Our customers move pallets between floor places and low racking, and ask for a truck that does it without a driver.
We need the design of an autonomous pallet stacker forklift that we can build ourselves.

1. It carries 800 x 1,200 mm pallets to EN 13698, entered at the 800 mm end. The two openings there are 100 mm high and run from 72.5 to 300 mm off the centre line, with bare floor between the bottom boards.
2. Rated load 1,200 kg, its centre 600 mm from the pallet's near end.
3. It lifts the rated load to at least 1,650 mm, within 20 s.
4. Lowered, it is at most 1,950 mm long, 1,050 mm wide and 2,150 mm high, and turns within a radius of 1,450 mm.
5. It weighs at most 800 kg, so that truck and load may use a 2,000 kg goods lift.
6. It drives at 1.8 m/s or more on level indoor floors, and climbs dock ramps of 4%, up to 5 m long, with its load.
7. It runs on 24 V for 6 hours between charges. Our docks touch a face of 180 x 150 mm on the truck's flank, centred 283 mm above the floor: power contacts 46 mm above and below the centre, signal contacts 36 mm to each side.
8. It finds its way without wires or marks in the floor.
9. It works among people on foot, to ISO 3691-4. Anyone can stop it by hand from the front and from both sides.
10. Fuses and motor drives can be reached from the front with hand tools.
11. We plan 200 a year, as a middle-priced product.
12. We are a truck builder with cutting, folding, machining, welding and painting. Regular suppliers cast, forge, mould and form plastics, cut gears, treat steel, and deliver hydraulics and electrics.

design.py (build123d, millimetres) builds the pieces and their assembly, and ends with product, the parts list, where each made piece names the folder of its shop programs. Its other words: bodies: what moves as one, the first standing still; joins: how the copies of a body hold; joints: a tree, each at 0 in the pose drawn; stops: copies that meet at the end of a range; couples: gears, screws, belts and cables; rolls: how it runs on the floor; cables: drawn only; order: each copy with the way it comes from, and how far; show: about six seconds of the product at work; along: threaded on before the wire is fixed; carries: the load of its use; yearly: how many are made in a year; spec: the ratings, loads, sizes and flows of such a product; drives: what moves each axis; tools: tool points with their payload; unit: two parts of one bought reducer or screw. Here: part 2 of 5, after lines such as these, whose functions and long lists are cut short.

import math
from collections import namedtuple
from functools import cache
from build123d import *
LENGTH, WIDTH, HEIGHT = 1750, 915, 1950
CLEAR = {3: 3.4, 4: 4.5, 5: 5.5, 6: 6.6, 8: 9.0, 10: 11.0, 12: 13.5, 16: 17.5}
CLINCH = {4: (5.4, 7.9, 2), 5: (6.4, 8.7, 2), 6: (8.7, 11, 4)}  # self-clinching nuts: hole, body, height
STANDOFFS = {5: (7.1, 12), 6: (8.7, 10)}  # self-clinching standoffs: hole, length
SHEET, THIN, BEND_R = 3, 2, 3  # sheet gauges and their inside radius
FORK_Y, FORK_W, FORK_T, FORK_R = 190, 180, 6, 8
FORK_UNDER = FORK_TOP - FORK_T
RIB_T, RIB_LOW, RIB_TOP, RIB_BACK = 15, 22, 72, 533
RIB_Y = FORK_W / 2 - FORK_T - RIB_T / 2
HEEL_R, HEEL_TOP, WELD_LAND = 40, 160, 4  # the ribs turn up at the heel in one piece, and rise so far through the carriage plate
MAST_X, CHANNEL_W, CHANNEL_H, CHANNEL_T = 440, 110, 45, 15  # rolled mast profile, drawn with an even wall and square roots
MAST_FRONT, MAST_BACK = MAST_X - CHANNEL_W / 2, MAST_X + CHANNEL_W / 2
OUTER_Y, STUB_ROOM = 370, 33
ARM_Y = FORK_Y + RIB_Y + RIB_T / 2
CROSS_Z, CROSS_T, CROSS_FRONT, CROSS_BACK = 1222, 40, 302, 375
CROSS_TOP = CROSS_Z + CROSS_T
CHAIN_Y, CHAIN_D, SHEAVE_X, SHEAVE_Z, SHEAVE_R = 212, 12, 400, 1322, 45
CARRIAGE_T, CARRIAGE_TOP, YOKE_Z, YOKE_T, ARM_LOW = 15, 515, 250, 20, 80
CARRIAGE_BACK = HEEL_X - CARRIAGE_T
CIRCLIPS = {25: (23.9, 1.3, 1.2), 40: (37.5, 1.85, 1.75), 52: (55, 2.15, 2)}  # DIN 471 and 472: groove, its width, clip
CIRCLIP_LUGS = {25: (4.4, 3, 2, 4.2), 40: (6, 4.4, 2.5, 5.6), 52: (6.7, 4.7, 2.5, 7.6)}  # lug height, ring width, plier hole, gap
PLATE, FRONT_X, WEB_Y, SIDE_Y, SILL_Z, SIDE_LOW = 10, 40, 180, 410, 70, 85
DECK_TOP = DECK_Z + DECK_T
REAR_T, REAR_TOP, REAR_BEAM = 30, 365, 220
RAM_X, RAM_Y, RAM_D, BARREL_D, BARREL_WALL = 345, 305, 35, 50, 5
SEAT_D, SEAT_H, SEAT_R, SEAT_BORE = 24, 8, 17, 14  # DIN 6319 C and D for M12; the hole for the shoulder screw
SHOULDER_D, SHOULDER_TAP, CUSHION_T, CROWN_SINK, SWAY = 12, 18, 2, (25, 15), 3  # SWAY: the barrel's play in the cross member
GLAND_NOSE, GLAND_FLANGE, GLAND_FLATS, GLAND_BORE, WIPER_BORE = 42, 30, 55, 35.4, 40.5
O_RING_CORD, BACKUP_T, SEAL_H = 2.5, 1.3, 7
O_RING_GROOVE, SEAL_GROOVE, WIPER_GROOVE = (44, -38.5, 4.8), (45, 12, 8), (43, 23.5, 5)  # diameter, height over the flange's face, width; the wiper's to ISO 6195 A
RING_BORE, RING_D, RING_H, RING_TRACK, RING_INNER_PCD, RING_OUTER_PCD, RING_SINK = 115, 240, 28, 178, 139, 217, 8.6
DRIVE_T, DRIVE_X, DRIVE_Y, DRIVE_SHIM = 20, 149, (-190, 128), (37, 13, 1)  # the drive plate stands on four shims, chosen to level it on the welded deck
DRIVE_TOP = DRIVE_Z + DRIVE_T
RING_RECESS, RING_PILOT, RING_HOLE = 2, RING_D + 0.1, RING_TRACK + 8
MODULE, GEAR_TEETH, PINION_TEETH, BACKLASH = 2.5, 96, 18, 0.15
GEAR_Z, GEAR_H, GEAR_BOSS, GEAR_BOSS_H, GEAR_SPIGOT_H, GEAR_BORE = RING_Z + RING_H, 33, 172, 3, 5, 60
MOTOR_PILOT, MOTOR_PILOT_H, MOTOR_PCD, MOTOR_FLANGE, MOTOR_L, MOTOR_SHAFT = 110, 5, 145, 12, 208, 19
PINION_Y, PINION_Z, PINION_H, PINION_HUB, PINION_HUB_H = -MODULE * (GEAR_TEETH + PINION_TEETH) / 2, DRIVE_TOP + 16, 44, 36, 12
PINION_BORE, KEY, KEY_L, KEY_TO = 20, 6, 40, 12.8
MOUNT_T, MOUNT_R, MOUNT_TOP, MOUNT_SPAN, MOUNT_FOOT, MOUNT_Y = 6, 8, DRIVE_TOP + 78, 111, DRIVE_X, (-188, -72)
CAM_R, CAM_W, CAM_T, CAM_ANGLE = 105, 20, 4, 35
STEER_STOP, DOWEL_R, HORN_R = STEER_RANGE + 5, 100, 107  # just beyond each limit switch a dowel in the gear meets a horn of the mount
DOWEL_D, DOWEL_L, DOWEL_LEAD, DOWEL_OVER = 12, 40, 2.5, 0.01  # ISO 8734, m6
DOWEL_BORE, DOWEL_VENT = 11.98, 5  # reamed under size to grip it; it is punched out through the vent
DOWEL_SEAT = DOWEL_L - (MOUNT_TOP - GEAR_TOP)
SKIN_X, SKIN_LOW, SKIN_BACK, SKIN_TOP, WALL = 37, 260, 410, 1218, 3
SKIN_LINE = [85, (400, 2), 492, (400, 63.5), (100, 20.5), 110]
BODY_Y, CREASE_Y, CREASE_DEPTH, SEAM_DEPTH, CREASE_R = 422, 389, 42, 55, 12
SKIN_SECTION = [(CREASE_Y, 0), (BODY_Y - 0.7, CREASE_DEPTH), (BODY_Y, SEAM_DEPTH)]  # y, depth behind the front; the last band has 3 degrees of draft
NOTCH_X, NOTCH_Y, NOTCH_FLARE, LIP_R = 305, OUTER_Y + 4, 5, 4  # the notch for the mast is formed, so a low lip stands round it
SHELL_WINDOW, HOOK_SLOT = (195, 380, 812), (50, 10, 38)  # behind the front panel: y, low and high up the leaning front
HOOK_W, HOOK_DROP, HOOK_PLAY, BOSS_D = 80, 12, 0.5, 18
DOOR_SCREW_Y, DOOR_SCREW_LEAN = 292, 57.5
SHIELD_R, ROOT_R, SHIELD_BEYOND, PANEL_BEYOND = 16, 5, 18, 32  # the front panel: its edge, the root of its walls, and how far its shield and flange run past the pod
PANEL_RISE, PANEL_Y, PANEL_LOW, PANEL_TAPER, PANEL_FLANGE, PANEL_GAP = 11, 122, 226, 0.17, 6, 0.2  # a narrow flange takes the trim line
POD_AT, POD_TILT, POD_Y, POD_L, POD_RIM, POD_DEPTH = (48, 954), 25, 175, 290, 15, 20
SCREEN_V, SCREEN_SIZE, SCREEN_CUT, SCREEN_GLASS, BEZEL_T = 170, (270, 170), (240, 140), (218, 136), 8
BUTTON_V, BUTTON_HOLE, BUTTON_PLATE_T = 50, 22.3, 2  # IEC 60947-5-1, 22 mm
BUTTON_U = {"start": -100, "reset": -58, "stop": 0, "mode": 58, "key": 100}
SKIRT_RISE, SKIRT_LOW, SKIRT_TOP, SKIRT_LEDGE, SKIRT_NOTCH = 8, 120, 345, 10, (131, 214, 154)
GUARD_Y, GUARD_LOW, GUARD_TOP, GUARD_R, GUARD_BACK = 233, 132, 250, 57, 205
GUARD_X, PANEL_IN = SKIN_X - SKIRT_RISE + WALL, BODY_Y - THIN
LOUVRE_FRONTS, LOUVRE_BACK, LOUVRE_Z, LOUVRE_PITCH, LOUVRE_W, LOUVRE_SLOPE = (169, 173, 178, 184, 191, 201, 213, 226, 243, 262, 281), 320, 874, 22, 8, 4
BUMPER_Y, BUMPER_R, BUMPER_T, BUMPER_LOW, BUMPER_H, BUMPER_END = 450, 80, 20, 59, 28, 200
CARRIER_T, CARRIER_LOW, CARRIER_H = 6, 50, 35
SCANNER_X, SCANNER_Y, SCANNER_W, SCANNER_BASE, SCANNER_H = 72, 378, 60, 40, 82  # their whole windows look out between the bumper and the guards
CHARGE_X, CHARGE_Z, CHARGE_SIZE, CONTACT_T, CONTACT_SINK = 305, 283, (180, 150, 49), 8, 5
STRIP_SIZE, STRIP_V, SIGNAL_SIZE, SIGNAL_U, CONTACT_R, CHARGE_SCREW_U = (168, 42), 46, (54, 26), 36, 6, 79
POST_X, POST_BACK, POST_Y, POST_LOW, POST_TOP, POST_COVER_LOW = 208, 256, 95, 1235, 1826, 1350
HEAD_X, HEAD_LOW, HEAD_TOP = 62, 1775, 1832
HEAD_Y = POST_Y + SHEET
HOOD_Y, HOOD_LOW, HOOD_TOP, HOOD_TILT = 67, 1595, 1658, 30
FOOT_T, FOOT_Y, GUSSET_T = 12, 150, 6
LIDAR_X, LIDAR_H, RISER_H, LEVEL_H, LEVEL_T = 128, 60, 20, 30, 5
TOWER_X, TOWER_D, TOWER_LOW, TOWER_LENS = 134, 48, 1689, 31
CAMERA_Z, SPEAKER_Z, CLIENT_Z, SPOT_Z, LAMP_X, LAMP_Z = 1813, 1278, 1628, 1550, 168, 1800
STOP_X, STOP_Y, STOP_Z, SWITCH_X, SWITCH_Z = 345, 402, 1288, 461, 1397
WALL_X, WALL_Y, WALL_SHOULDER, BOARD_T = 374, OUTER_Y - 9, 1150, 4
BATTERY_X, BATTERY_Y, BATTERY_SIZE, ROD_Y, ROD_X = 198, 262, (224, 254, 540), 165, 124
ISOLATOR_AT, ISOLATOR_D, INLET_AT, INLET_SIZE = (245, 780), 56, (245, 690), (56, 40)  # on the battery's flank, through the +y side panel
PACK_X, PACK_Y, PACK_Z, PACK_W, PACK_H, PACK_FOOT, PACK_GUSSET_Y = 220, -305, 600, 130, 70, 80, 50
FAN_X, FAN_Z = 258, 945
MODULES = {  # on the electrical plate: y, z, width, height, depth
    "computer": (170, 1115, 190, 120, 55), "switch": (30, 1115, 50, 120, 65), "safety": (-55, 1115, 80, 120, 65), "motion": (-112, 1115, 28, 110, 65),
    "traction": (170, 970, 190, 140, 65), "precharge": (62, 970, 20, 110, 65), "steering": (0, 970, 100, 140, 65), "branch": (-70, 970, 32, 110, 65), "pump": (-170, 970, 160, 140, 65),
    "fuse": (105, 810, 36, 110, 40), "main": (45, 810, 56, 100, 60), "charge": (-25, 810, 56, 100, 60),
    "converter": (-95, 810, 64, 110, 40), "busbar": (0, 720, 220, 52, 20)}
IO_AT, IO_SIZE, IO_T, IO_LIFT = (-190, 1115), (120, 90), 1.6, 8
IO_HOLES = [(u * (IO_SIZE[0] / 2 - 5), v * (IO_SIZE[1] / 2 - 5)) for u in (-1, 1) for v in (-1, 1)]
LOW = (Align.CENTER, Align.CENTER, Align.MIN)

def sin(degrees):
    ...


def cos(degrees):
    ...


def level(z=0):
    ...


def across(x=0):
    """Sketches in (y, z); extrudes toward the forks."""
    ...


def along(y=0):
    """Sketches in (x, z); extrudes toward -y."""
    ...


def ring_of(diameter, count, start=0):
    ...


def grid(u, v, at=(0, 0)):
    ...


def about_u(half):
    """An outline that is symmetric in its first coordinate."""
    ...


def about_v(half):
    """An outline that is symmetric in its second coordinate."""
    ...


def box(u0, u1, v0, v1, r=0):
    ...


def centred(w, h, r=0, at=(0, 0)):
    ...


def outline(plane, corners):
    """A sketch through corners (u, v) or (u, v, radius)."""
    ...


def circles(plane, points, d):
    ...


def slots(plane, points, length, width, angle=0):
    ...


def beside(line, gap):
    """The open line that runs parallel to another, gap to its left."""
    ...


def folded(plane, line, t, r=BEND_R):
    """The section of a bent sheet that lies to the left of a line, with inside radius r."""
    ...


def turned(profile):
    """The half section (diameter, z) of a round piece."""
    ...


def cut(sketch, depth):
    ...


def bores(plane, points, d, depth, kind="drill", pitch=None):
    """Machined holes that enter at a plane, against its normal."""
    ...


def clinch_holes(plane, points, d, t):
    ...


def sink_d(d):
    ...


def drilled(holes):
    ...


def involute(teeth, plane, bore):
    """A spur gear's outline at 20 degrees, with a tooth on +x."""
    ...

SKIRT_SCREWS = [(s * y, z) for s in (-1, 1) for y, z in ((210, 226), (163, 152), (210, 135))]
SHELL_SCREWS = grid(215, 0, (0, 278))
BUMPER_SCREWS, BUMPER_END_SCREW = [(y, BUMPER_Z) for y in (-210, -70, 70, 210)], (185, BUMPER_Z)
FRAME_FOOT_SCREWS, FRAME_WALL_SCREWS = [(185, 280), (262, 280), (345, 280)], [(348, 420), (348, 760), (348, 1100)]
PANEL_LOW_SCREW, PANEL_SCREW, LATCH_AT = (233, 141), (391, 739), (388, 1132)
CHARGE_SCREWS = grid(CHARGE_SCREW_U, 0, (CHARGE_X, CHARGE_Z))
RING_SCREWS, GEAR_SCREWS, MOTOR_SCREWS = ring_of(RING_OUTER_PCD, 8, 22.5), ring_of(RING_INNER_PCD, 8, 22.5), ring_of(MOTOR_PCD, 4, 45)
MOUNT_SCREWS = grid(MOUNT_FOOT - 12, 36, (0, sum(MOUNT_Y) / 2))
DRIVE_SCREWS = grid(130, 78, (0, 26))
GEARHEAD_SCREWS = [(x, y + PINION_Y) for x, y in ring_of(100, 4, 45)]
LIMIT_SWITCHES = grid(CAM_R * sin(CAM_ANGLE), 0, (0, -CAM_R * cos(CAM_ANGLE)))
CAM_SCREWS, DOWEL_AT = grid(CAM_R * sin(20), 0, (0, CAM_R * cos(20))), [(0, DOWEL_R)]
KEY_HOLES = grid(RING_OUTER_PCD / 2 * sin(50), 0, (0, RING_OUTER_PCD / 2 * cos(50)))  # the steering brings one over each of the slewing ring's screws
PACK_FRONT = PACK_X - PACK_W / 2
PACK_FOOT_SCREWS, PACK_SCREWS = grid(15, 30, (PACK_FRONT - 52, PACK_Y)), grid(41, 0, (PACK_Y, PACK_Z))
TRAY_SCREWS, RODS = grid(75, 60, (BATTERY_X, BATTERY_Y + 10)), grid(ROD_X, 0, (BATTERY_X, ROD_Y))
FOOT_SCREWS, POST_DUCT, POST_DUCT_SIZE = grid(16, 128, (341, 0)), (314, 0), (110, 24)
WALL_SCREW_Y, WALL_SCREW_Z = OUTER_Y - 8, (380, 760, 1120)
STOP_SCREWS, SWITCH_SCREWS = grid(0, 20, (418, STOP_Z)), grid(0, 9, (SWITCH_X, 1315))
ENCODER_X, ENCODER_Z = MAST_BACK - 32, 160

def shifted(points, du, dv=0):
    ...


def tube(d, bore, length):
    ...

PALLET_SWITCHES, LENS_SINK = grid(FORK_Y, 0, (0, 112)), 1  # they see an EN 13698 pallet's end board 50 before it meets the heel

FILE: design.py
CARRIAGE_PLATE_HOLES = bores(across(CARRIAGE_T), PALLET_SWITCHES, 12, CARRIAGE_T, "tap", 1.0)


def make_carriage_plate():
    """Reaches down between each fork's two ribs to the fork's top."""
    inner, outer, edge = FORK_Y - RIB_Y + RIB_T / 2, ARM_Y - RIB_T, ARM_Y + WELD_LAND
    with BuildPart() as plate:
        extrude(outline(across(), about_u([(inner, HEEL_TOP), (inner, FORK_UNDER), (outer, FORK_UNDER), (outer, HEEL_TOP), (edge, HEEL_TOP), (edge, CARRIAGE_TOP, 20)])), CARRIAGE_T)
        cut(outline(across(), box(-190, 190, 320, 460, 25)), 2 * CARRIAGE_T)
        drilled(CARRIAGE_PLATE_HOLES)
    return plate.part


LIVE_ANCHOR_X = SHEAVE_X + SHEAVE_R
YOKE_HOLES = (bores(level(YOKE_T), grid(0, CHAIN_Y, (LIVE_ANCHOR_X, 0)), CLEAR[16], YOKE_T) + bores(level(YOKE_T), [(ENCODER_X, 0)], 5, YOKE_T, "tap"))
JUNCTION_X = 545
JUNCTION_SCREWS = grid(0, 52, (JUNCTION_X, 0))
YOKE_HOLES += bores(level(YOKE_T), JUNCTION_SCREWS, 5, YOKE_T, "tap")


def make_chain_yoke():
    """Spans the carriage's arms; the chains lift it."""
    with BuildPart() as yoke:
        extrude(outline(level(), box(LIVE_ANCHOR_X - 28, CARRIAGE_BACK, RIB_T - ARM_Y, ARM_Y - RIB_T)), YOKE_T)
        for side in (-1, 1):
            cut(outline(level(), centred(62, 130, 20, (482, side * 100))), YOKE_T)
        cut(circles(level(), grid(0, FORK_Y - 25, (JUNCTION_X + 2, 0)), 26), YOKE_T)  # cable ways
        drilled(YOKE_HOLES)
    return yoke.part


# ---------------------------------------------------------------- steering

DRIVE_PLATE_HOLES = bores(level(DRIVE_T), RING_SCREWS + MOUNT_SCREWS, 8, DRIVE_T, "tap") + bores(level(DRIVE_T), DRIVE_SCREWS, CLEAR[12], DRIVE_T)


def make_drive_plate():
    """Carries the slewing ring and the steering motor; it is machined on its own and bolted to the deck"""
    with BuildPart() as plate:
        extrude(outline(level(), box(-DRIVE_X, DRIVE_X, *DRIVE_Y, 12)), DRIVE_T)
        cut(circles(level(), [(0, 0)], RING_HOLE), DRIVE_T)
        cut(circles(level(DRIVE_T), [(0, 0)], RING_PILOT), RING_RECESS)  # seats and centres the slewing ring
        drilled(DRIVE_PLATE_HOLES)
    return plate.part


GEAR_BLANK_D, PINION_BLANK_D = MODULE * (GEAR_TEETH + 2), MODULE * (PINION_TEETH + 2)
GEAR_WEB, GEAR_SINK_D, GEAR_SINK = 224, 14, 9
GEAR_BLANK = [(GEAR_BORE, -GEAR_SPIGOT_H), (RING_BORE - 1.05, -GEAR_SPIGOT_H), (RING_BORE - 0.05, 0.5 - GEAR_SPIGOT_H), (RING_BORE - 0.05, 0), (GEAR_BOSS, 0), (GEAR_BOSS, GEAR_BOSS_H),
              (GEAR_BLANK_D, GEAR_BOSS_H), (GEAR_BLANK_D, GEAR_H), (MOTOR_PILOT + 1, GEAR_H), (MOTOR_PILOT, GEAR_H - 0.5), (MOTOR_PILOT, GEAR_H - MOTOR_PILOT_H), (GEAR_BORE, GEAR_H - MOTOR_PILOT_H)]
MOTOR_TAP, CAM_TAP, KEY_HOLE_D = 20, 11, 8
GEAR_HOLES = (bores(level(GEAR_H), GEAR_SCREWS, CLEAR[8], GEAR_H) + bores(level(GEAR_H), GEAR_SCREWS, GEAR_SINK_D, GEAR_SINK) + bores(level(GEAR_H), KEY_HOLES, KEY_HOLE_D, GEAR_H)
              + bores(level(GEAR_H), MOTOR_SCREWS, 8, MOTOR_TAP, "blind") + bores(level(GEAR_H), CAM_SCREWS, 5, CAM_TAP, "blind")
              + bores(level(GEAR_H), DOWEL_AT, DOWEL_BORE, DOWEL_SEAT, "pilot") + bores(level(GEAR_H), DOWEL_AT, DOWEL_VENT, GEAR_H))


def make_steering_gear():
    """Bolted through the slewing ring to the gearbox; the traction motor stands on it."""
    with BuildPart() as gear:
        revolve(turned([(min(d, GEAR_WEB), z) for d, z in GEAR_BLANK]), Axis.Z)
        extrude(involute(GEAR_TEETH, level(GEAR_BOSS_H), GEAR_WEB), GEAR_H - GEAR_BOSS_H)
        drilled(GEAR_HOLES)
    return gear.part


def make_steering_pinion():
    """Case-hardened; its hub lengthens the key."""
    with BuildPart() as pinion:
        extrude(involute(PINION_TEETH, level(PINION_HUB_H), PINION_BORE / 2), PINION_H - PINION_HUB_H)
        Cylinder(PINION_HUB / 2, PINION_HUB_H, align=LOW)
        Hole(PINION_BORE / 2)
        cut(outline(level(), box(0, KEY_TO, -KEY / 2, KEY / 2)), PINION_H)  # DIN 6885 keyway
    return pinion.part


STEERING_MOUNT_HOLES = bores(level(MOUNT_TOP), GEARHEAD_SCREWS, 6, MOUNT_T, "tap") + bores(level(MOUNT_TOP), LIMIT_SWITCHES, 12, MOUNT_T, "tap", 1.0)


def make_steering_mount():
    """The two horns of its top are the steering's end stops."""
    foot, leg = DRIVE_TOP + MOUNT_T, MOUNT_SPAN
    horn, inner = [(r * sin(STEER_STOP) + DOWEL_D / 2 * cos(STEER_STOP), r * cos(STEER_STOP) - DOWEL_D / 2 * sin(STEER_STOP)) for r in (HORN_R, MOTOR_PCD / 2)]
    with BuildPart() as mount:
        extrude(folded(along(MOUNT_Y[1]), [(MOUNT_FOOT, foot), (leg, foot), (leg, MOUNT_TOP), (-leg, MOUNT_TOP), (-leg, foot), (-MOUNT_FOOT, foot)], MOUNT_T, MOUNT_R), MOUNT_Y[1] - MOUNT_Y[0])
        extrude(outline(level(MOUNT_TOP), about_u([(horn[0], MOUNT_Y[1]), horn, inner])), -MOUNT_T)
        cut(circles(level(MOUNT_TOP), [(0, 0)], 180), MOUNT_T)  # clears the traction motor's flange
        cut(circles(level(MOUNT_TOP), [(0, PINION_Y)], 60.3), MOUNT_T)
        cut(circles(level(DRIVE_TOP), MOUNT_SCREWS, CLEAR[8] + 1), MOUNT_T)  # room to set the backlash
        drilled(STEERING_MOUNT_HOLES)
    return mount.part


def make_steering_cam():
    """Comes under a limit switch at each end of the steering range."""
    with BuildPart() as cam:
        with BuildSketch():
            SlotArc(CenterArc((0, 0), CAM_R, 90 - CAM_ANGLE + 4, 2 * CAM_ANGLE - 8), CAM_W)
        extrude(amount=CAM_T)
        cut(circles(level(), CAM_SCREWS, CLEAR[5]), CAM_T)
        cut(slots(level(), shifted(DOWEL_AT, 0, -DOWEL_D / 2), 2 * DOWEL_D + 1, DOWEL_D + 1, 90), CAM_T)  # clears the dowel
    return cam.part


# ---------------------------------------------------------------- covers

def skin_stations():
    """(x, z, lean from upright) at each end of the front line's straights and arcs."""
    x, z, lean = SKIN_X, SKIN_LOW, 0
    stations = [(x, z, lean)]
    for part in SKIN_LINE:
        if isinstance(part, tuple):
            r, turn = part
            x, z, lean = x + r * (cos(lean) - cos(lean + turn)), z + r * (sin(lean + turn) - sin(lean)), lean + turn
        else:
            x, z = x + part * sin(lean), z + part * cos(lean)
        stations.append((x, z, lean))
    return stations


def on_curve(lean):
    """(x, z) on the front line's large arc, where it leans so far."""
    (x, z, start), radius = skin_stations()[3], SKIN_LINE[3][0]
    return x + radius * (cos(start) - cos(lean)), z + radius * (sin(lean) - sin(start))


def section_plane(x, z, lean):
    """Across the front line: sketches in (y, depth), with its normal down the line."""
    return Plane((x, 0, z), (0, 1, 0), (-sin(lean), 0, -cos(lean)))


def swept(corners, below=0):
    """A section (y, depth) run up the body's front line, from somewhat below its start."""
    with BuildPart() as run:
        if below:
            extrude(outline(section_plane(*skin_stations()[0]), corners), below)
        for part, (x, z, lean) in zip(SKIN_LINE, skin_stations()):
            section = outline(section_plane(x, z, lean), corners)
            if isinstance(part, tuple):
                revolve(section, Axis((x + part[0] * cos(lean), 0, z - part[0] * sin(lean)), (0, 1, 0)), part[1])
            else:
                extrude(section, -part)
    return run.part


def skin_half(inset, depth):
    """Half of the body's section, inset from the shell's face, down to a depth."""
    _, crease, edge, seam = beside([(0, 0), *SKIN_SECTION], inset)
    y = edge[0] + (seam[0] - edge[0]) * (depth - edge[1]) / (seam[1] - edge[1])
    return [(*crease, CREASE_R - inset), (*edge, CREASE_R - inset), (y, depth)]


def shell_form(inset, below=0):
    """The shell's face, or with inset its inside; a lip stands up round the notch for the mast."""
    front, side = NOTCH_X + inset, NOTCH_Y - inset
    with BuildPart() as form:
        add(swept(about_u(skin_half(inset, SEAM_DEPTH + inset)), below))
        extrude(outline(level(SKIN_TOP - 40 - inset), about_v([(front, side, 20 - inset), (SKIN_BACK + 9 + inset, side + NOTCH_FLARE)])), 60 + 2 * inset)
        fillet(form.edges(Select.NEW), LIP_R + inset)
    return form.part


def bracket_plane(z):
    """The section across the shell at a height on its straight front."""
    x0, z0, lean = skin_stations()[2 if z > SKIRT_TOP else 0]
    return section_plane(x0 + (z - z0) * sin(lean) / cos(lean), z, lean)


BRACKET_Z, BRACKET_H, BRACKET_DEPTH, BRACKET_PITCH = (302, 760), 64, 100, 40
FACET = beside([(0, 0), *SKIN_SECTION], 0)[1:3]
FACET_ANGLE = math.degrees(math.atan2(FACET[1][1], FACET[1][0] - FACET[0][0]))


def facet_plane(side, out=0):
    """At the skirt's corner screw, square to the shell's chamfer."""
    reach, normal = 21, Vector(-cos(FACET_ANGLE), side * sin(FACET_ANGLE), 0)
    at = Vector(SKIN_X + reach * sin(FACET_ANGLE), side * (CREASE_Y + reach * cos(FACET_ANGLE)), BRACKET_Z[0])
    return Plane(at + normal * out, z_dir=normal)


def facing_front(x):
    return Plane((x, 0, 0), (0, -1, 0), (-1, 0, 0))


SHELL_HOLES = bores(facing_front(SKIN_X), SHELL_SCREWS, CLEAR[6], WALL) + [b for s in (-1, 1) for b in bores(facet_plane(s), [(0, 0)], CLEAR[5], WALL)]
FRONT_LEAN = SKIN_LINE[1][1]
LEANING = Plane(bracket_plane(skin_stations()[2][1]).origin, (sin(FRONT_LEAN), 0, cos(FRONT_LEAN)), (cos(FRONT_LEAN), 0, -sin(FRONT_LEAN)))  # the shell's flat front: u up it, its normal inward
SHELL_CUTOUTS = [box(low, high, -y, y, r) for (y, low, high), r in ((SHELL_WINDOW, 20), (HOOK_SLOT, 8))]


def make_shell():
    with BuildPart() as shell:
        add(shell_form(0))
        add(shell_form(WALL, below=10), mode=Mode.SUBTRACT)
        extrude(outline(along(), box(0, SKIN_BACK, 0, SKIN_TOP)), WIDTH, both=True, mode=Mode.INTERSECT)
        for corners in SHELL_CUTOUTS:
            cut(outline(LEANING, corners), NOTCH_X - SKIN_X - 60)
        drilled(SHELL_HOLES)
    return shell.part


POD = Plane((POD_AT[0], 0, POD_AT[1]), (0, -1, 0), (-cos(POD_TILT), 0, sin(POD_TILT)))  # the screen pod's rim: u to the viewer's right, v up its face
POD_FLOOR = POD.offset(-POD_DEPTH)


def frustum(half, low, high, top, bottom, flares, inset):
    """A drafted block square to the pod, from its top down; flares: degrees at the sides, the lower and the upper end."""
    def rim(depth):
        side, below, above = [(depth * sin(a) - inset) / cos(a) for a in flares]
        return outline(POD.offset(-depth), box(-half - side, half + side, low - below, high + above))
    with BuildPart() as block:
        loft([rim(top), rim(bottom)], ruled=True)
    return block.part


def slanting(block):
    return [e for e in block.edges() if abs((e @ 1 - e @ 0).dot(POD.z_dir)) > 1]


def panel_half_width(x, z):
    return PANEL_Y + PANEL_TAPER * (z - PANEL_LOW + x - SKIN_X)


def panel_form(inset):
    """The front panel's face, or with inset its inside: a raised shield on a flange, and the screen's pod."""
    with BuildPart() as shield:
        add(swept(box(-360, 360, inset - PANEL_RISE, 20), below=60))
        for side in (-1, 1):
            flank = Plane((SKIN_X, side * PANEL_Y, PANEL_LOW), z_dir=(-PANEL_TAPER, side, -PANEL_TAPER))
            split(bisect_by=flank.offset(-inset), keep=Keep.BOTTOM)
        split(bisect_by=Plane((SKIN_X, 0, PANEL_LOW - 3), z_dir=(-sin(10), 0, -cos(10))).offset(-inset), keep=Keep.BOTTOM)
        split(bisect_by=Plane(POD.from_local_coords((0, POD_L + SHIELD_BEYOND, 0)), z_dir=(sin(POD_TILT - 5), 0, cos(POD_TILT - 5))).offset(-inset), keep=Keep.BOTTOM)
        walls = [f for f in shield.faces().filter_by(GeomType.PLANE) if abs(f.normal_at().Y) > 0.9]
        ends = [f for f in shield.faces().filter_by(GeomType.PLANE) if abs(f.normal_at().Z) > 0.8 and abs(f.normal_at().Y) < 0.1]
        fillet([e for e in shield.edges() if any(e in f.edges() for f in walls) and any(e in f.edges() for f in ends)], 20 - inset)
        front = [f for f in shield.faces() if f.normal_at().dot(POD.z_dir) > 0.6]
        fillet([e for e in shield.edges() if sum(e in f.edges() for f in front) == 1], SHIELD_R - inset)
    with BuildPart() as pod:
        add(frustum(POD_Y, 0, POD_L, inset, 86, (42, 30, 5), inset))
        fillet(slanting(pod), 20 - inset)
        fillet(pod.faces().sort_by(Axis(POD.origin, POD.z_dir))[-1].edges(), 7 - inset)
    with BuildPart() as recess:
        add(frustum(POD_Y - POD_RIM, POD_RIM, POD_L - POD_RIM, -5, POD_DEPTH + inset, (-12, -12, -12), -inset))
        fillet(slanting(recess), 10 + inset)
        fillet(recess.faces().sort_by(Axis(POD.origin, POD.z_dir))[0].edges(), 4 + inset)
    with BuildPart() as form:
        add(swept(box(-380 - inset, 380 + inset, inset - WALL - PANEL_GAP, 80 + inset), below=70 + inset))
        add(shield.part)
        fillet(form.edges(Select.NEW), ROOT_R + inset)
        add(pod.part)
        fillet(form.edges(Select.NEW), ROOT_R + inset)
        add(recess.part, mode=Mode.SUBTRACT)
        top = max((f for f in form.faces().filter_by(GeomType.PLANE) if f.normal_at().dot(POD.z_dir) > 0.999), key=lambda f: f.center().dot(POD.z_dir))
        fillet(top.inner_wires()[0].edges(), 8 - inset)
    return form.part


def panel_trim():
    """The panel's outline, seen square to the shell's flat front."""
    def corner(x, z, r):
        return (round(LEANING.to_local_coords(Vector(x, 0, z)).X), round(panel_half_width(x, z) + PANEL_FLANGE), r)
    *side, (u, y, _) = corner(SKIN_X, PANEL_LOW - 9, 22), corner(*on_curve(22), 600), corner(*on_curve(44), 300), corner(*on_curve(64), 0)
    return about_v([*side, (u, y, 30), (u + 40, y + 5, 0)])


SCREEN_SCREWS = grid(SCREEN_SIZE[0] / 2 - 8, SCREEN_SIZE[1] / 2 - 8, (0, SCREEN_V))
BUTTONS = [(u, BUTTON_V) for u in BUTTON_U.values()]
SCREEN_MIDDLE = LEANING.to_local_coords(POD_FLOOR.from_local_coords((0, SCREEN_V, -WALL / 2)))
SCREEN_CUTOUT = centred(round(SCREEN_CUT[1] * cos(POD_TILT - FRONT_LEAN) + 2), SCREEN_CUT[0], 10, (round(SCREEN_MIDDLE.X, 1), 0))
DOOR_TOP = Plane((on_curve(DOOR_SCREW_LEAN)[0], 0, on_curve(DOOR_SCREW_LEAN)[1]), (0, -1, 0), (-cos(DOOR_SCREW_LEAN), 0, sin(DOOR_SCREW_LEAN)))  # on the shell, its normal outward
DOOR_SCREWS, BOSS_H = grid(DOOR_SCREW_Y, 0), PANEL_RISE - WALL
FRONT_PANEL_HOLES = bores(POD_FLOOR, SCREEN_SCREWS, CLEAR[4], WALL) + bores(POD_FLOOR, BUTTONS, 22.5, WALL) + bores(DOOR_TOP.offset(PANEL_RISE), DOOR_SCREWS, 6, WALL + 0.5)


def make_front_panel():
    """The door to the fuses and drives: it hangs on two hooks, and two screws hold its top."""
    with BuildPart() as panel:
        add(panel_form(0))
        add(panel_form(WALL), mode=Mode.SUBTRACT)
        extrude(outline(LEANING, panel_trim()), 500, both=True, mode=Mode.INTERSECT)
        split(bisect_by=Plane(POD.from_local_coords((0, POD_L + PANEL_BEYOND, 0)), z_dir=POD.y_dir), keep=Keep.BOTTOM)
        cut(outline(LEANING, SCREEN_CUTOUT), 200)
        drilled(FRONT_PANEL_HOLES)
    return panel.part


def make_door_hook():
    """Bonded inside the front panel; it drops over an edge of the shell, which lies on x = 0"""
    root, back, web = THIN - BOSS_H, WALL + HOOK_PLAY + THIN, BEND_R + THIN
    with BuildPart() as hook:
        extrude(folded(along(), [(45, root), (web, root), (web, back), (-HOOK_DROP, back)], THIN), HOOK_W / 2, both=True)
    return hook.part


def make_button_plate():
    with BuildPart() as plate:
        extrude(outline(level(), centred(244, 46, 6, (0, BUTTON_V))), BUTTON_PLATE_T)
        cut(circles(level(), BUTTONS, BUTTON_HOLE), BUTTON_PLATE_T)
    return plate.part


def skirt_form(inset, low=SKIRT_LOW, top=SKIRT_TOP, depth=SEAM_DEPTH):
    """The skirt's face, or with inset its inside; its upper edge slopes in to the shell."""
    slope = (SKIRT_RISE - WALL - 0.8) / SKIRT_LEDGE
    knee = SKIRT_TOP - SKIRT_LEDGE - inset * math.tan(math.atan(slope) / 2)
    plan = lambda z, rise: outline(section_plane(SKIN_X, z, 0), about_u(skin_half(inset - rise, depth)))
    with BuildPart() as form:
        extrude(plan(knee, SKIRT_RISE), knee - low)
        loft([plan(knee, SKIRT_RISE), plan(top, SKIRT_RISE - slope * (top - knee))], ruled=True)
    return form.part


SKIRT_CUTOUTS = [about_u([(SKIRT_NOTCH[0], SKIRT_NOTCH[1], 22), (SKIRT_NOTCH[2] + 7, SKIRT_TOP + 40)]),
                 *[[(s * GUARD_Y, SKIRT_LOW - 40), (s * GUARD_Y, GUARD_TOP, 10), (s * (BODY_Y + 50), GUARD_TOP), (s * (BODY_Y + 50), SKIRT_LOW - 40)] for s in (-1, 1)]]
SKIRT_HOLES = (bores(facing_front(SKIN_X - SKIRT_RISE), SKIRT_SCREWS, CLEAR[6], WALL)
               + [b for s in (-1, 1) for b in bores(facet_plane(s, SKIRT_RISE), [(0, 0)], CLEAR[5], WALL)])


def make_skirt():
    with BuildPart() as skirt:
        add(skirt_form(0))
        add(skirt_form(WALL, SKIRT_LOW - 5, SKIRT_TOP + 2, SEAM_DEPTH + 5), mode=Mode.SUBTRACT)
        for corners in SKIRT_CUTOUTS:
            cut(outline(across(), corners), 2 * SKIN_X + SEAM_DEPTH)
        drilled(SKIRT_HOLES)
    return skirt.part


def shell_bracket_holes():
    inside, place = facet_plane(1, -WALL), bracket_plane(BRACKET_Z[0])
    hole = Plane(place.to_local_coords(inside.origin), z_dir=place.to_local_coords(inside.origin + inside.z_dir) - place.to_local_coords(inside.origin))
    return clinch_holes(hole, [(0, 0)], 5, SHEET) + clinch_holes(across(SIDE_Y), grid(0, BRACKET_PITCH / 2, (BRACKET_DEPTH - 16, 0)), 5, SHEET)


def make_shell_bracket():
    """Bonded inside the shell's chamfer and screwed to a side frame."""
    (y0, d0), _ = beside(FACET, WALL)
    at = lambda y: (y, d0 + (y - y0) * math.tan(math.radians(FACET_ANGLE)))
    with BuildPart() as bracket:
        extrude(folded(level(), [at(y0 + 4), at(SIDE_Y), (SIDE_Y, BRACKET_DEPTH)], SHEET), BRACKET_H / 2, both=True)
        drilled(shell_bracket_holes())
    return bracket.part


BRACKET_SCREWS = [(p.X, p.Z) for z in BRACKET_Z for s in (-1, 1) for p in [bracket_plane(z).from_local_coords((0, BRACKET_DEPTH - 16, s * BRACKET_PITCH / 2))]]
FAN_SCREWS = grid(52.5, 52.5, (FAN_X, FAN_Z))  # 120 mm fan

SIDE_FRAME_HOLES = bores(along(-SHEET / 2), [PANEL_SCREW, LATCH_AT], STANDOFFS[6][0], SHEET) + clinch_holes(along(-SHEET / 2), FAN_SCREWS, 4, SHEET)


def make_side_frame():
    with BuildPart() as frame:
        extrude(outline(along(), [(100, SKIN_LOW + 2, 5), (SKIN_BACK - 4, SKIN_LOW + 2, 5), (SKIN_BACK - 4, 1148, 5), (305, 1142, 60), (124, 1000, 280)]), SHEET / 2, both=True)
        cut(outline(along(), box(165, 325, DECK_TOP - 8, 560, 12)), SHEET)
        cut(outline(along(), box(165, 325, 590, 850, 20)), SHEET)
        cut(outline(along(), [(215, 1022, 12), (325, 1022, 12), (325, 1110, 12), (295, 1106, 12)]), SHEET)
        cut(circles(along(), [(FAN_X, FAN_Z)], 116), SHEET)
        cut(circles(along(), FRAME_FOOT_SCREWS + CHARGE_SCREWS, CLEAR[6]), SHEET)
        cut(circles(along(), FRAME_WALL_SCREWS + BRACKET_SCREWS, CLEAR[5] + 0.5), SHEET)
        drilled(SIDE_FRAME_HOLES)
    return frame.part


def side_panel(charging):
    step, seam = REAR_BEAM - 5, SEAM_DEPTH + 2.5
    with BuildPart() as panel:
        with BuildSketch(along()):
            with BuildLine():  # the front edge follows the shell's seam
                edge = [(x + seam * cos(lean), z - seam * sin(lean)) for x, z, lean in skin_stations()]
                edge[0] = (edge[0][0], GUARD_TOP)
                edge[-1] = (SKIN_BACK, edge[-2][1] + (SKIN_BACK - edge[-2][0]) / math.tan(math.radians(skin_stations()[-1][2])))
                for part, a, b in zip(SKIN_LINE, edge, edge[1:]):
                    RadiusArc(a, b, part[0] - seam) if isinstance(part, tuple) else Line(a, b)
                Polyline(edge[-1], (SKIN_BACK, step), (MAST_BACK - 2, step), (MAST_BACK - 2, SKIRT_LOW + 2), (GUARD_BACK, SKIRT_LOW + 2), (GUARD_BACK, GUARD_TOP), edge[0])
            make_face()
        extrude(amount=THIN / 2, both=True)
        with BuildSketch(along()):
            for k, front in enumerate(LOUVRE_FRONTS):
                reach = (LOUVRE_BACK - front) / 2
                with Locations((LOUVRE_BACK - reach, LOUVRE_Z + k * LOUVRE_PITCH - reach * sin(LOUVRE_SLOPE))):
                    SlotOverall(2 * reach, LOUVRE_W, rotation=LOUVRE_SLOPE)
        extrude(amount=THIN, both=True, mode=Mode.SUBTRACT)
        cut(circles(along(), [PANEL_LOW_SCREW, PANEL_SCREW, LATCH_AT], CLEAR[6]), THIN)
        if charging:  # it lifts off over the charging block
            cut(outline(along(), centred(CHARGE_SIZE[0] + 1.5, CHARGE_SIZE[1] + 1.5, 1, (CHARGE_X, CHARGE_Z))), THIN)
        else:  # the battery's isolator and its inlet for a hand charger
            cut(circles(along(), [ISOLATOR_AT], ISOLATOR_D + 4), THIN)
            cut(outline(along(), centred(INLET_SIZE[0] + 4, INLET_SIZE[1] + 4, 6, INLET_AT)), THIN)
    return panel.part


def make_charging_side_panel():
    return side_panel(True)


def make_side_panel():
    return side_panel(False)


def corner_guard():
    top, tab = GUARD_TOP - 1, 148
    with BuildPart() as guard:
        extrude(folded(level(SKIRT_LOW), [(PANEL_LOW_SCREW[0] + 16, PANEL_IN), (GUARD_X, PANEL_IN), (GUARD_X, tab)], SHEET, GUARD_R), top - SKIRT_LOW)
        cut(outline(level(SKIRT_LOW), box(0, GUARD_BACK, GUARD_Y, WIDTH)), GUARD_LOW - SKIRT_LOW)  # clears the scanner's window
        cut(outline(across(GUARD_X), box(0, tab + 42, 175, SKIRT_TOP, 5)), 2 * SHEET)  # clears the front panel
        cut(outline(along(PANEL_IN), box(GUARD_BACK + 8, SKIN_BACK, 165, SKIRT_TOP, 5)), 2 * SHEET)
        cut(circles(across(GUARD_X), SKIRT_SCREWS[3:], CLEAR[6] + 0.4), 2 * SHEET)
        cut(circles(along(PANEL_IN), [PANEL_LOW_SCREW], CLEAR[6] + 0.4), 2 * SHEET)
    return guard.part


def make_right_guard():
    return corner_guard()


def make_left_guard():
    with BuildPart() as guard:
        add(corner_guard())
        mirror(about=Plane.XZ, mode=Mode.REPLACE)
    return guard.part


# ---------------------------------------------------------------- bumper and charging plate

def bumper_line(inset):
    return [(BUMPER_END, BUMPER_Y - inset), (inset, BUMPER_Y - inset), (inset, inset - BUMPER_Y), (BUMPER_END, inset - BUMPER_Y)]


def flank(y):
    """Sketches in (x, z) on a side face, with its normal outward."""
    return along(y) if y < 0 else Plane((0, y, 0), (-1, 0, 0), (0, 1, 0))


def on_flank(y, points):
    return [(p[0] if y < 0 else -p[0], p[1]) for p in points]


BUMPER_LEAD = (-260, BUMPER_LOW + BUMPER_H / 2)
BUMPER_CARRIER_HOLES = bores(facing_front(BUMPER_T), BUMPER_SCREWS, 6, CARRIER_T, "sink") + bores(across(BUMPER_T + CARRIER_T), [BUMPER_LEAD], 8, CARRIER_T) + [
    b for y in (BUMPER_T - BUMPER_Y, BUMPER_Y - BUMPER_T) for b in bores(flank(y), on_flank(y, [BUMPER_END_SCREW]), 6, CARRIER_T, "sink")]


def make_bumper_carrier():
    with BuildPart() as carrier:
        extrude(folded(level(CARRIER_LOW), bumper_line(BUMPER_T), CARRIER_T, BUMPER_R - BUMPER_T - CARRIER_T), CARRIER_H)
        drilled(BUMPER_CARRIER_HOLES)
    return carrier.part


SCANNER_SCREWS = grid(20, 20)


def make_scanner_shelf():
    """Drawn on its diagonal, which points into the bumper's corner."""
    corner = math.hypot(SCANNER_X - BUMPER_T, BUMPER_Y - BUMPER_T - SCANNER_Y)
    with BuildPart() as shelf:
        extrude(outline(level(), [(corner, 0, BUMPER_R - BUMPER_T), (corner - 72, 72, 5), (-34, 40, 8), (-34, -40, 8), (corner - 72, -72, 5)]), CARRIER_T)
        cut(circles(level(), SCANNER_SCREWS, CLEAR[4] + 1.5), CARRIER_T)
    return shelf.part


CONTACTS = [(STRIP_SIZE, (0, s * STRIP_V)) for s in (-1, 1)] + [(SIGNAL_SIZE, (s * SIGNAL_U, 0)) for s in (-1, 1)]
STRIP_STUDS, SIGNAL_STUDS = grid(60, 0), grid(14, 0)
CONTACT_SCREWS = [p for size, at in CONTACTS for p in shifted(STRIP_STUDS if size == STRIP_SIZE else SIGNAL_STUDS, *at)]
CONTACT_SEAT, CONTACT_PLAY, TERMINAL_ROOM, MOUNT_SINK = 32, 0.4, (142, 116, 10), (13, 8)  # the room for lugs and heads opens to the back
CONTACT_BACK = CHARGE_SIZE[2] - CONTACT_SINK
LUG_WINDOW, LUG_WINDOWS = (44, 22), grid(0, STRIP_V, (-6, 0))  # each lug lies on its strip's bare back


def make_charging_block():
    with BuildPart() as block:
        extrude(outline(level(), centred(*CHARGE_SIZE[:2])), CHARGE_SIZE[2])
        for (w, h), at in CONTACTS:
            cut(outline(level(CHARGE_SIZE[2]), centred(w + CONTACT_PLAY, h + CONTACT_PLAY, CONTACT_R, at)), CONTACT_SINK)
        cut(outline(level(), centred(*TERMINAL_ROOM)), CONTACT_SEAT)
        for at in LUG_WINDOWS:
            cut(outline(level(CONTACT_BACK), centred(*LUG_WINDOW, CONTACT_R, at)), CONTACT_BACK - CONTACT_SEAT)
        cut(circles(level(), CONTACT_SCREWS + grid(CHARGE_SCREW_U, 0), CLEAR[6]), CHARGE_SIZE[2])
        cut(circles(level(CHARGE_SIZE[2]), grid(CHARGE_SCREW_U, 0), MOUNT_SINK[0]), MOUNT_SINK[1])
    return block.part


CHARGING_STRIP_HOLES = bores(level(CONTACT_T), STRIP_STUDS, 6, CONTACT_T, "tap") + bores(level(CONTACT_T), [(0, 0)], 8, CONTACT_T, "tap")
SIGNAL_PAD_HOLES = bores(level(CONTACT_T), SIGNAL_STUDS, 6, CONTACT_T, "tap")


def make_charging_strip():
    with BuildPart() as strip:
        extrude(outline(level(), centred(*STRIP_SIZE, CONTACT_R)), CONTACT_T)
        drilled(CHARGING_STRIP_HOLES)
    return strip.part


def make_signal_pad():
    with BuildPart() as pad:
        extrude(outline(level(), centred(*SIGNAL_SIZE, CONTACT_R)), CONTACT_T)
        drilled(SIGNAL_PAD_HOLES)
    return pad.part


# ---------------------------------------------------------------- sensor post

COVER_SCREWS, HEAD_SCREWS = [(246, z) for z in (1400, 1520, 1740)], [(229, 1788), (229, 1810)]
CLIENT_SCREWS, SPEAKER_SCREWS, LAMP_SCREWS = grid(0, 56, (226, CLIENT_Z)), grid(38, 30, (0, SPEAKER_Z)), grid(32, 0)
CAMERA_SCREWS, TOWER_SCREWS = grid(45, 0, (0, CAMERA_Z)), shifted(ring_of(32, 3), TOWER_X)
GROMMET_HOLE, LIDAR_DUCT, SPARE_HOLES = 18, (LIDAR_X + 63, 0), grid(80, 0, (0, 1440))
RISER_SCREWS, LEVEL_SCREWS, LIDAR_SCREWS = grid(48, 48), grid(38, 38), grid(24, 18)
POST_HOLES = ([b for y in (-POST_Y, POST_Y) for b in clinch_holes(flank(y), on_flank(y, HEAD_SCREWS), 5, SHEET)]
              + clinch_holes(flank(-POST_Y), CLIENT_SCREWS, 4, SHEET) + clinch_holes(facing_front(POST_X), shifted(LAMP_SCREWS, 0, SPOT_Z), 4, SHEET)
              + bores(flank(-POST_Y), [(CLIENT_SCREWS[0][0], CLIENT_Z)], 10, SHEET))


def make_post():
    with BuildPart() as post:
        extrude(folded(level(POST_LOW), [(POST_BACK, POST_Y), (POST_X, POST_Y), (POST_X, -POST_Y), (POST_BACK, -POST_Y)], SHEET), POST_TOP - POST_LOW)
        cut(circles(across(POST_X), SPARE_HOLES, CLEAR[5]), 2 * SHEET)
        cut(circles(across(POST_X), [(0, SPEAKER_Z)], 58), 2 * SHEET)
        cut(circles(across(POST_X), SPEAKER_SCREWS, CLEAR[4]), 2 * SHEET)
        cut(circles(across(POST_X), [(0, SPOT_Z)], 12), 2 * SHEET)  # cable ways
        cut(circles(across(POST_X), [(0, HOOD_LOW)], GROMMET_HOLE), 2 * SHEET)
        cut(slots(across(POST_X), [(0, LAMP_Z)], 130, 22), 2 * SHEET)
        cut(circles(along(), COVER_SCREWS, CLEAR[4]), HEAD_Y)
        drilled(POST_HOLES)
    return post.part


COVER_Y = POST_Y - SHEET - 0.2
POST_COVER_HOLES = [b for y in (-COVER_Y, COVER_Y) for b in clinch_holes(flank(y), on_flank(y, COVER_SCREWS), 4, THIN)]


def make_post_cover():
    back, lip = POST_BACK + 1, POST_BACK - 18
    with BuildPart() as cover:
        extrude(folded(level(POST_COVER_LOW), [(lip, -COVER_Y), (back, -COVER_Y), (back, COVER_Y), (lip, COVER_Y)], THIN), POST_TOP - POST_COVER_LOW)
        drilled(POST_COVER_HOLES)
    return cover.part


def make_post_gusset():
    seat = CROSS_TOP + FOOT_T
    with BuildPart() as gusset:
        extrude(outline(along(), [(POST_X + 12, POST_LOW + 5), (POST_BACK, POST_LOW + 5), (POST_BACK, seat), (366, seat), (366, 1296, 4), (340, 1296, 4), (340, 1345, 25), (POST_X + 12, 1345)]), GUSSET_T / 2, both=True)
    return gusset.part


def make_post_wing():
    with BuildPart() as wing:
        extrude(outline(across(), [(0, -27), (59, -27, 4), (59, 27, 4), (0, 27)]), GUSSET_T / 2, both=True)
        cut(circles(across(), [(38, 12)], 8), GUSSET_T)
    return wing.part


def make_post_foot():
    with BuildPart() as foot:
        extrude(outline(level(), box(POST_BACK, CROSS_BACK - 3, -FOOT_Y, FOOT_Y, 8)), FOOT_T)
        cut(circles(level(), FOOT_SCREWS, CLEAR[8]), FOOT_T)
        cut(slots(level(), [POST_DUCT], *POST_DUCT_SIZE, 90), FOOT_T)
    return foot.part


HEAD_HOLES = (clinch_holes(level(HEAD_TOP), shifted(RISER_SCREWS, LIDAR_X), 5, SHEET)
              + [b for y in (-HEAD_Y, HEAD_Y) for b in clinch_holes(flank(y), on_flank(y, shifted(LAMP_SCREWS, LAMP_X, LAMP_Z)), 4, SHEET)])


def make_head():
    """A folded cap with slanted vents, screwed over the post's top."""
    corner, vent_z = SHEET + BEND_R, 1799
    with BuildPart() as head:
        extrude(folded(across(HEAD_X + corner), [(HEAD_Y, HEAD_LOW), (HEAD_Y, HEAD_TOP), (-HEAD_Y, HEAD_TOP), (-HEAD_Y, HEAD_LOW)], SHEET), POST_BACK + 1 - HEAD_X - corner)
        extrude(folded(along(), [(HEAD_X + 20, HEAD_TOP), (HEAD_X, HEAD_TOP), (HEAD_X, HEAD_LOW)], SHEET), HEAD_Y - corner, both=True)
        cut(slots(across(HEAD_X), [(30 * k, vent_z) for k in range(-2, 3)], 32, 8, 110), SHEET + 1)
        cut(slots(along(), [(84 + 17 * k, vent_z) for k in range(3)], 32, 8, 110), 2 * HEAD_Y)
        cut(circles(across(HEAD_X), CAMERA_SCREWS, CLEAR[4]), SHEET + 1)
        cut(circles(along(), HEAD_SCREWS, CLEAR[5]), 2 * HEAD_Y)
        cut(circles(along(), [(LAMP_X, LAMP_Z)], 10), 2 * HEAD_Y)
        cut(circles(level(HEAD_TOP), TOWER_SCREWS, CLEAR[4]), SHEET + 1)
        cut(circles(level(HEAD_TOP), [LIDAR_DUCT], GROMMET_HOLE), SHEET + 1)
        drilled(HEAD_HOLES)
    return head.part


LIDAR_RISER_HOLES = clinch_holes(level(SHEET), LEVEL_SCREWS, 4, SHEET)


def make_lidar_riser():
    with BuildPart() as riser:
        extrude(outline(level(), centred(116, 116, 10)), SHEET)
        cut(circles(level(), RISER_SCREWS, CLEAR[5]), SHEET)
        drilled(LIDAR_RISER_HOLES)
    return riser.part


LIDAR_PLATE_HOLES = bores(level(LEVEL_T), LIDAR_SCREWS, CLEAR[3], LEVEL_T) + bores(level(LEVEL_T), LEVEL_SCREWS, CLEAR[4], LEVEL_T)


def make_lidar_plate():
    """Carries the lidar and takes its heat."""
    with BuildPart() as plate:
        extrude(outline(level(), centred(90, 90, 7)), LEVEL_T)
        drilled(LIDAR_PLATE_HOLES)
    return plate.part


TILTED = Plane((82, 0, 1632), (-cos(HOOD_TILT), 0, -sin(HOOD_TILT)), (sin(HOOD_TILT), 0, -cos(HOOD_TILT)))  # the upper scanner's base
SCANNER_SIDE_SCREWS = grid(18, 0, (0, SCANNER_BASE / 2))
HOOD_SCREWS = [(p.X, p.Z) for u, w in SCANNER_SIDE_SCREWS for p in [TILTED.from_local_coords((u, 0, w))]]


def make_hood():
    with BuildPart() as hood:
        extrude(folded(across(HEAD_X), [(HOOD_Y, HOOD_LOW), (HOOD_Y, HOOD_TOP), (-HOOD_Y, HOOD_TOP), (-HOOD_Y, HOOD_LOW)], THIN), POST_X - HEAD_X)
        cut(circles(along(), HOOD_SCREWS, CLEAR[4]), 2 * HOOD_Y)
    return hood.part


def make_stop_bracket():
    """Drawn on the -y side, its middle on z = 0."""
    with BuildPart() as bracket:
        extrude(folded(level(), [(STOP_X - 34, -STOP_Y), (MAST_FRONT - 1, -STOP_Y), (MAST_FRONT - 1, -OUTER_Y - SHEET), (MAST_X - 8, -OUTER_Y - SHEET)], SHEET), 35, both=True)
        cut(circles(along(-STOP_Y), [(STOP_X, 0)], BUTTON_HOLE), 2 * SHEET)
        cut(circles(along(-OUTER_Y), shifted(STOP_SCREWS, 0, -STOP_Z), CLEAR[6]), 2 * SHEET)
    return bracket.part


def make_switch_bracket():
    """Shields the switch that sees the crown when the mast is down."""
    a, b, lip = SWITCH_X - 21, SWITCH_X + 21, -OUTER_Y - 20
    with BuildPart() as bracket:
        extrude(folded(level(1218), [(b, lip), (b, -OUTER_Y), (a, -OUTER_Y), (a, lip)], SHEET), 202)
        cut(circles(along(-OUTER_Y), SWITCH_SCREWS, CLEAR[6]), 2 * SHEET)
        cut(circles(along(-OUTER_Y), [(SWITCH_X, SWITCH_Z)], 12.5), 2 * SHEET)
    return bracket.part


# ---------------------------------------------------------------- inside the body

WALL_SCREWS = [(s * WALL_SCREW_Y, z) for s in (-1, 1) for z in WALL_SCREW_Z]
PLATE_SCREWS = [(y, z) for y in (-264, 264) for z in (890, 1184)] + grid(135, 0, (0, 700))
BACK_WALL_HOLES = (bores(facing_front(WALL_X), PLATE_SCREWS, STANDOFFS[5][0], SHEET)
                   + [b for y in (-SIDE_Y, SIDE_Y) for b in clinch_holes(flank(y), on_flank(y, FRAME_WALL_SCREWS), 5, SHEET)])


def make_back_wall():
    """Shuts the body off from the mast."""
    back, lip = WALL_X + SHEET, FRAME_WALL_SCREWS[0][0] - 12
    with BuildPart() as wall:
        extrude(folded(level(DECK_TOP + 1), [(lip, -SIDE_Y), (back, -SIDE_Y), (back, SIDE_Y), (lip, SIDE_Y)], SHEET), WALL_SHOULDER - DECK_TOP - 1)
        extrude(outline(across(WALL_X), about_u([(WALL_Y, WALL_SHOULDER), (WALL_Y, CROSS_Z - 2, 5)])), SHEET)
        cut(circles(across(WALL_X), WALL_SCREWS, CLEAR[5] + 0.5), 2 * SHEET)
        drilled(BACK_WALL_HOLES)
    return wall.part


def module_ears(name):
    """Two screws hold a narrow unit, four a wide one."""
    w, h = MODULES[name][2:4]
    return grid(w / 2 - 10 if w > 90 else 0, h / 2 - 6)


def module_screws(name):
    return shifted(module_ears(name), -MODULES[name][0], MODULES[name][1])


IO_SCREWS = shifted(IO_HOLES, -IO_AT[0], IO_AT[1])
ELECTRICAL_PLATE_HOLES = (bores(facing_front(0), [p for name in MODULES for p in module_screws(name)], 4, BOARD_T, "tap")
                          + bores(facing_front(0), IO_SCREWS, 3, BOARD_T, "tap"))


def make_electrical_plate():
    with BuildPart() as plate:
        extrude(outline(across(), about_u([(148, 688, 8), (148, 880, 8), (274, 880, 8), (274, 1194, 8)])), BOARD_T)
        cut(circles(across(), PLATE_SCREWS, CLEAR[5]), BOARD_T)
        drilled(ELECTRICAL_PLATE_HOLES)
    return plate.part


def make_io_board():
    with BuildPart() as board:
        extrude(outline(level(), centred(*IO_SIZE)), IO_T)
        cut(circles(level(), IO_HOLES, 3.2), IO_T)
    return board.part


def make_battery_tray():
    u, v = [size / 2 + 1 + SHEET for size in BATTERY_SIZE[:2]]
    corner, rim = SHEET + BEND_R, 28
    with BuildPart() as tray:
        extrude(folded(along(), [(-u, rim), (-u, 0), (u, 0), (u, rim)], SHEET), v - corner, both=True)
        extrude(folded(across(), [(-v, rim), (-v, 0), (v, 0), (v, rim)], SHEET), u - corner, both=True)
        cut(circles(level(), shifted(TRAY_SCREWS, -BATTERY_X, -BATTERY_Y), CLEAR[6]), 2 * SHEET)
    return tray.part


def make_battery_clamp():
    with BuildPart() as bar:
        extrude(outline(level(), centred(2 * ROD_X + 24, 36, 6)), MOUNT_T)
        cut(circles(level(), grid(ROD_X, 0), CLEAR[8]), MOUNT_T)
    return bar.part


def make_pack_bracket():
    with BuildPart() as bracket:
        extrude(folded(along(), [(PACK_FRONT - PACK_FOOT, DECK_TOP), (PACK_FRONT, DECK_TOP), (PACK_FRONT, PACK_Z + PACK_H / 2)], MOUNT_T, MOUNT_R), 60, both=True)
        cut(circles(level(DECK_TOP), shifted(PACK_FOOT_SCREWS, 0, -PACK_Y), CLEAR[8]), 2 * MOUNT_T)
        cut(circles(across(PACK_FRONT), shifted(PACK_SCREWS, -PACK_Y), CLEAR[10]), 2 * MOUNT_T)
    return bracket.part


def make_pack_gusset():
    toe, back, foot, top = PACK_FRONT - PACK_FOOT + 3, PACK_FRONT - MOUNT_T, DECK_TOP + MOUNT_T, PACK_Z - 20
    with BuildPart() as gusset:
        extrude(outline(along(), [(toe, foot), (back - 10, foot), (back, foot + 10), (back, top), (back - 8, top), (toe, foot + 10)]), MOUNT_T / 2, both=True)
    return gusset.part


# ---------------------------------------------------------------- standard parts

CAP_HEADS = {3: (5.5, 2.5), 4: (7, 3), 5: (8.5, 4), 6: (10, 5), 8: (13, 6), 10: (16, 8), 12: (18, 10)}  # head, key
BUTTON_HEADS = {4: (7.6, 2.5), 5: (9.5, 3), 6: (10.5, 4)}
NUTS = {("ISO4032", 8): (13, 6.8), ("ISO4032", 16): (24, 14.8), ("ISO4035", 16): (24, 8), ("ISO4035", 12): (18, 6)}  # across flats, height


def hexagon(plane, flats):
    with BuildSketch(plane) as sketch:
        RegularPolygon(flats / 2, 6, major_radius=False)
    return sketch.sketch


@cache
def make_screw(standard, d, length):
    shank = [(0, -length), (d - 0.8, -length), (d, 0.4 - length)]
    if standard == "ISO4762":
        (head, key), top = CAP_HEADS[d], d
        profile = [(d, 0), (head, 0), (head, 0.9 * d), (0.9 * head, d)]
    elif standard == "ISO7380":
        (head, key), top = BUTTON_HEADS[d], 0.55 * d
        profile = [(d, 0), (head, 0), (head, 0.08 * d), (0.9 * head, 0.22 * d), (0.72 * head, 0.42 * d), (0.52 * head, top)]
    else:
        key, top = 2 * d / 3, 0
        profile = [(d, (d - sink_d(d)) / 2), (sink_d(d), 0)]
    with BuildPart() as screw:
        revolve(turned(shank + profile + [(0, top)]), Axis.Z)
        cut(hexagon(level(top), key), 0.4 * d)
    return screw.part


def make_nut(standard, d):
    flats, height = NUTS[standard, d]
    with BuildPart() as nut:
        extrude(hexagon(level(), flats), height)
        Hole(d / 2)
    return nut.part


def make_round(profile):
    """A bought part that is round: its half section in (diameter, z)."""
    with BuildPart() as part:
        revolve(turned(profile), Axis.Z)
    return part.part


def make_clinch_nut(d):
    hole, body, height = CLINCH[d]
    return make_round([(d, -0.9), (hole, -0.9), (hole, 0), (body, 0), (body, height), (d, height)])


def make_shaft_circlip(size):
    (groove, _, t), (lug, width, hole, gap) = CIRCLIPS[size], CIRCLIP_LUGS[size]
    inner, eye = groove / 2, gap / 2 + hole
    with BuildPart() as ring:
        with BuildSketch() as flat:
            with Locations((0, 0.2 * width)):
                Circle(inner + 0.8 * width)
            with Locations((-eye, -0.6 * inner), (eye, -0.6 * inner)):
                Rectangle(2 * hole, inner + lug, align=(Align.CENTER, Align.MAX))
            Circle(inner + lug, mode=Mode.INTERSECT)
            Circle(inner, mode=Mode.SUBTRACT)
            Rectangle(gap, inner + 2 * lug, align=(Align.CENTER, Align.MAX), mode=Mode.SUBTRACT)
            fillet(flat.vertices(), 0.15 * width)
            with Locations(*grid(eye, 0, (0, -math.sqrt((inner + lug - hole) ** 2 - eye**2)))):
                Circle(hole / 2, mode=Mode.SUBTRACT)
        extrude(amount=t)
    return ring.part


def make_bore_circlip(size):
    (groove, _, t), (lug, width, hole, gap) = CIRCLIPS[size], CIRCLIP_LUGS[size]
    outer, eye = groove / 2, gap / 2 + hole
    reach = outer - lug + hole
    turn = math.degrees(math.asin(eye / reach))
    with BuildPart() as ring:
        with BuildSketch() as flat:
            Circle(outer + width)
            with Locations((0, -0.2 * width)):
                Circle(outer - 0.8 * width, mode=Mode.SUBTRACT)
            with Locations(Rot(0, 0, turn) * Pos(-gap / 4, -outer)):
                Rectangle(2 * hole + gap / 2, 2 * lug)
            mirror(about=Plane.YZ)
            Circle(outer, mode=Mode.INTERSECT)
            Rectangle(gap, 2 * outer, align=(Align.CENTER, Align.MAX), mode=Mode.SUBTRACT)
            fillet(flat.vertices(), 0.2 * width)
            with Locations(*grid(eye, 0, (0, -reach * cos(turn)))):
                Circle(hole / 2, mode=Mode.SUBTRACT)
        extrude(amount=t)
    return ring.part


def make_rod_seal():
    """A U-cup: its heel on z = 0, its lips toward the pressure; the inner one is drawn as it stands free."""
    r, w, h = RAM_D / 2, (SEAL_GROOVE[0] - RAM_D) / 2, SEAL_H
    section = [(0.3, 1), (0.05, 1), (-0.15, 0.82), (0.05, 0.4), (0.02, 0.06), (0.07, 0), (0.93, 0), (0.98, 0.06), (0.95, 0.4), (1, 0.82), (0.88, 1), (0.7, 1)]
    with BuildPart() as seal:
        revolve(outline(Plane.XZ, [(r + w / 2, 0.55 * h, 0.1 * w)] + [(r + u * w, v * h) for u, v in section]), Axis.Z)
    return seal.part


def make_wiper():
    """Its lip stands out of the gland, and is drawn as it stands free."""
    d, _, w = WIPER_GROOVE
    return make_round([(RAM_D + 1, 0), (d, 0), (d, w - 0.2), (WIPER_BORE - 1, w - 0.2), (RAM_D + 1.4, 8), (RAM_D - 0.8, 8), (RAM_D + 1, 3.5)])


def make_split_ring(d, bore, length):
    with BuildPart() as ring:
        add(tube(d, bore, length))
        cut(outline(level(), box(0, d, -1, 1)), length)
    return ring.part


def make_o_ring():
    with BuildPart() as ring:
        Torus((O_RING_GROOVE[0] + O_RING_CORD) / 2, O_RING_CORD / 2)
    return ring.part


SEAT_CONE = [(19.2, 5), (14.2, 5 - 2.5 * math.tan(math.radians(30)))]  # 120 degrees


def make_seat_ring():
    return make_round([(SEAT_CONE[1][0], 0), (SEAT_D, 0), (SEAT_D, SEAT_CONE[0][1]), *SEAT_CONE])


def make_seat_washer():
    """Drawn lying in its ring."""
    d, z = SEAT_CONE[0]
    with BuildPart() as washer:
        with Locations((0, 0, z - d / 2 * math.tan(math.radians(30)) + SEAT_R / cos(30))):
            Sphere(SEAT_R)
        Cylinder(SEAT_D / 2, SEAT_H, align=LOW, mode=Mode.INTERSECT)
        Hole((SHOULDER_D + 1) / 2)
    return washer.part


def make_shoulder_screw(length):
    """ISO 7379 with M10; its shoulder ends on z = 0."""
    d = SHOULDER_D - 0.02
    with BuildPart() as screw:
        revolve(turned([(0, -16), (10, -16), (10, 0), (d, 0), (d, length), (18, length), (18, length + 9), (0, length + 9)]), Axis.Z)
        cut(hexagon(level(length + 9), 6), 5)
    return screw.part


def make_spring_pin(d, length):
    """ISO 8752, drawn as fitted, about its middle; its slot faces -y."""
    with BuildPart() as pin:
        Cylinder(d / 2, length)
        chamfer(pin.edges().filter_by(GeomType.CIRCLE), 0.2 * d, 0.1 * d)
        Hole(0.3 * d)
        cut(outline(level(), box(-0.06 * d, 0.06 * d, -d, 0)), length)
    return pin.part


def standoff_tap(d, length):
    return min(2 * d, length - 2)


def make_hex_standoff(d, length):
    """Its stud is 1.5 d long."""
    with BuildPart() as standoff:
        extrude(hexagon(level(), d + 3), length)
        extrude(circles(level(), [(0, 0)], d), -1.5 * d)
        cut(circles(level(length), [(0, 0)], d), standoff_tap(d, length))
    return standoff.part
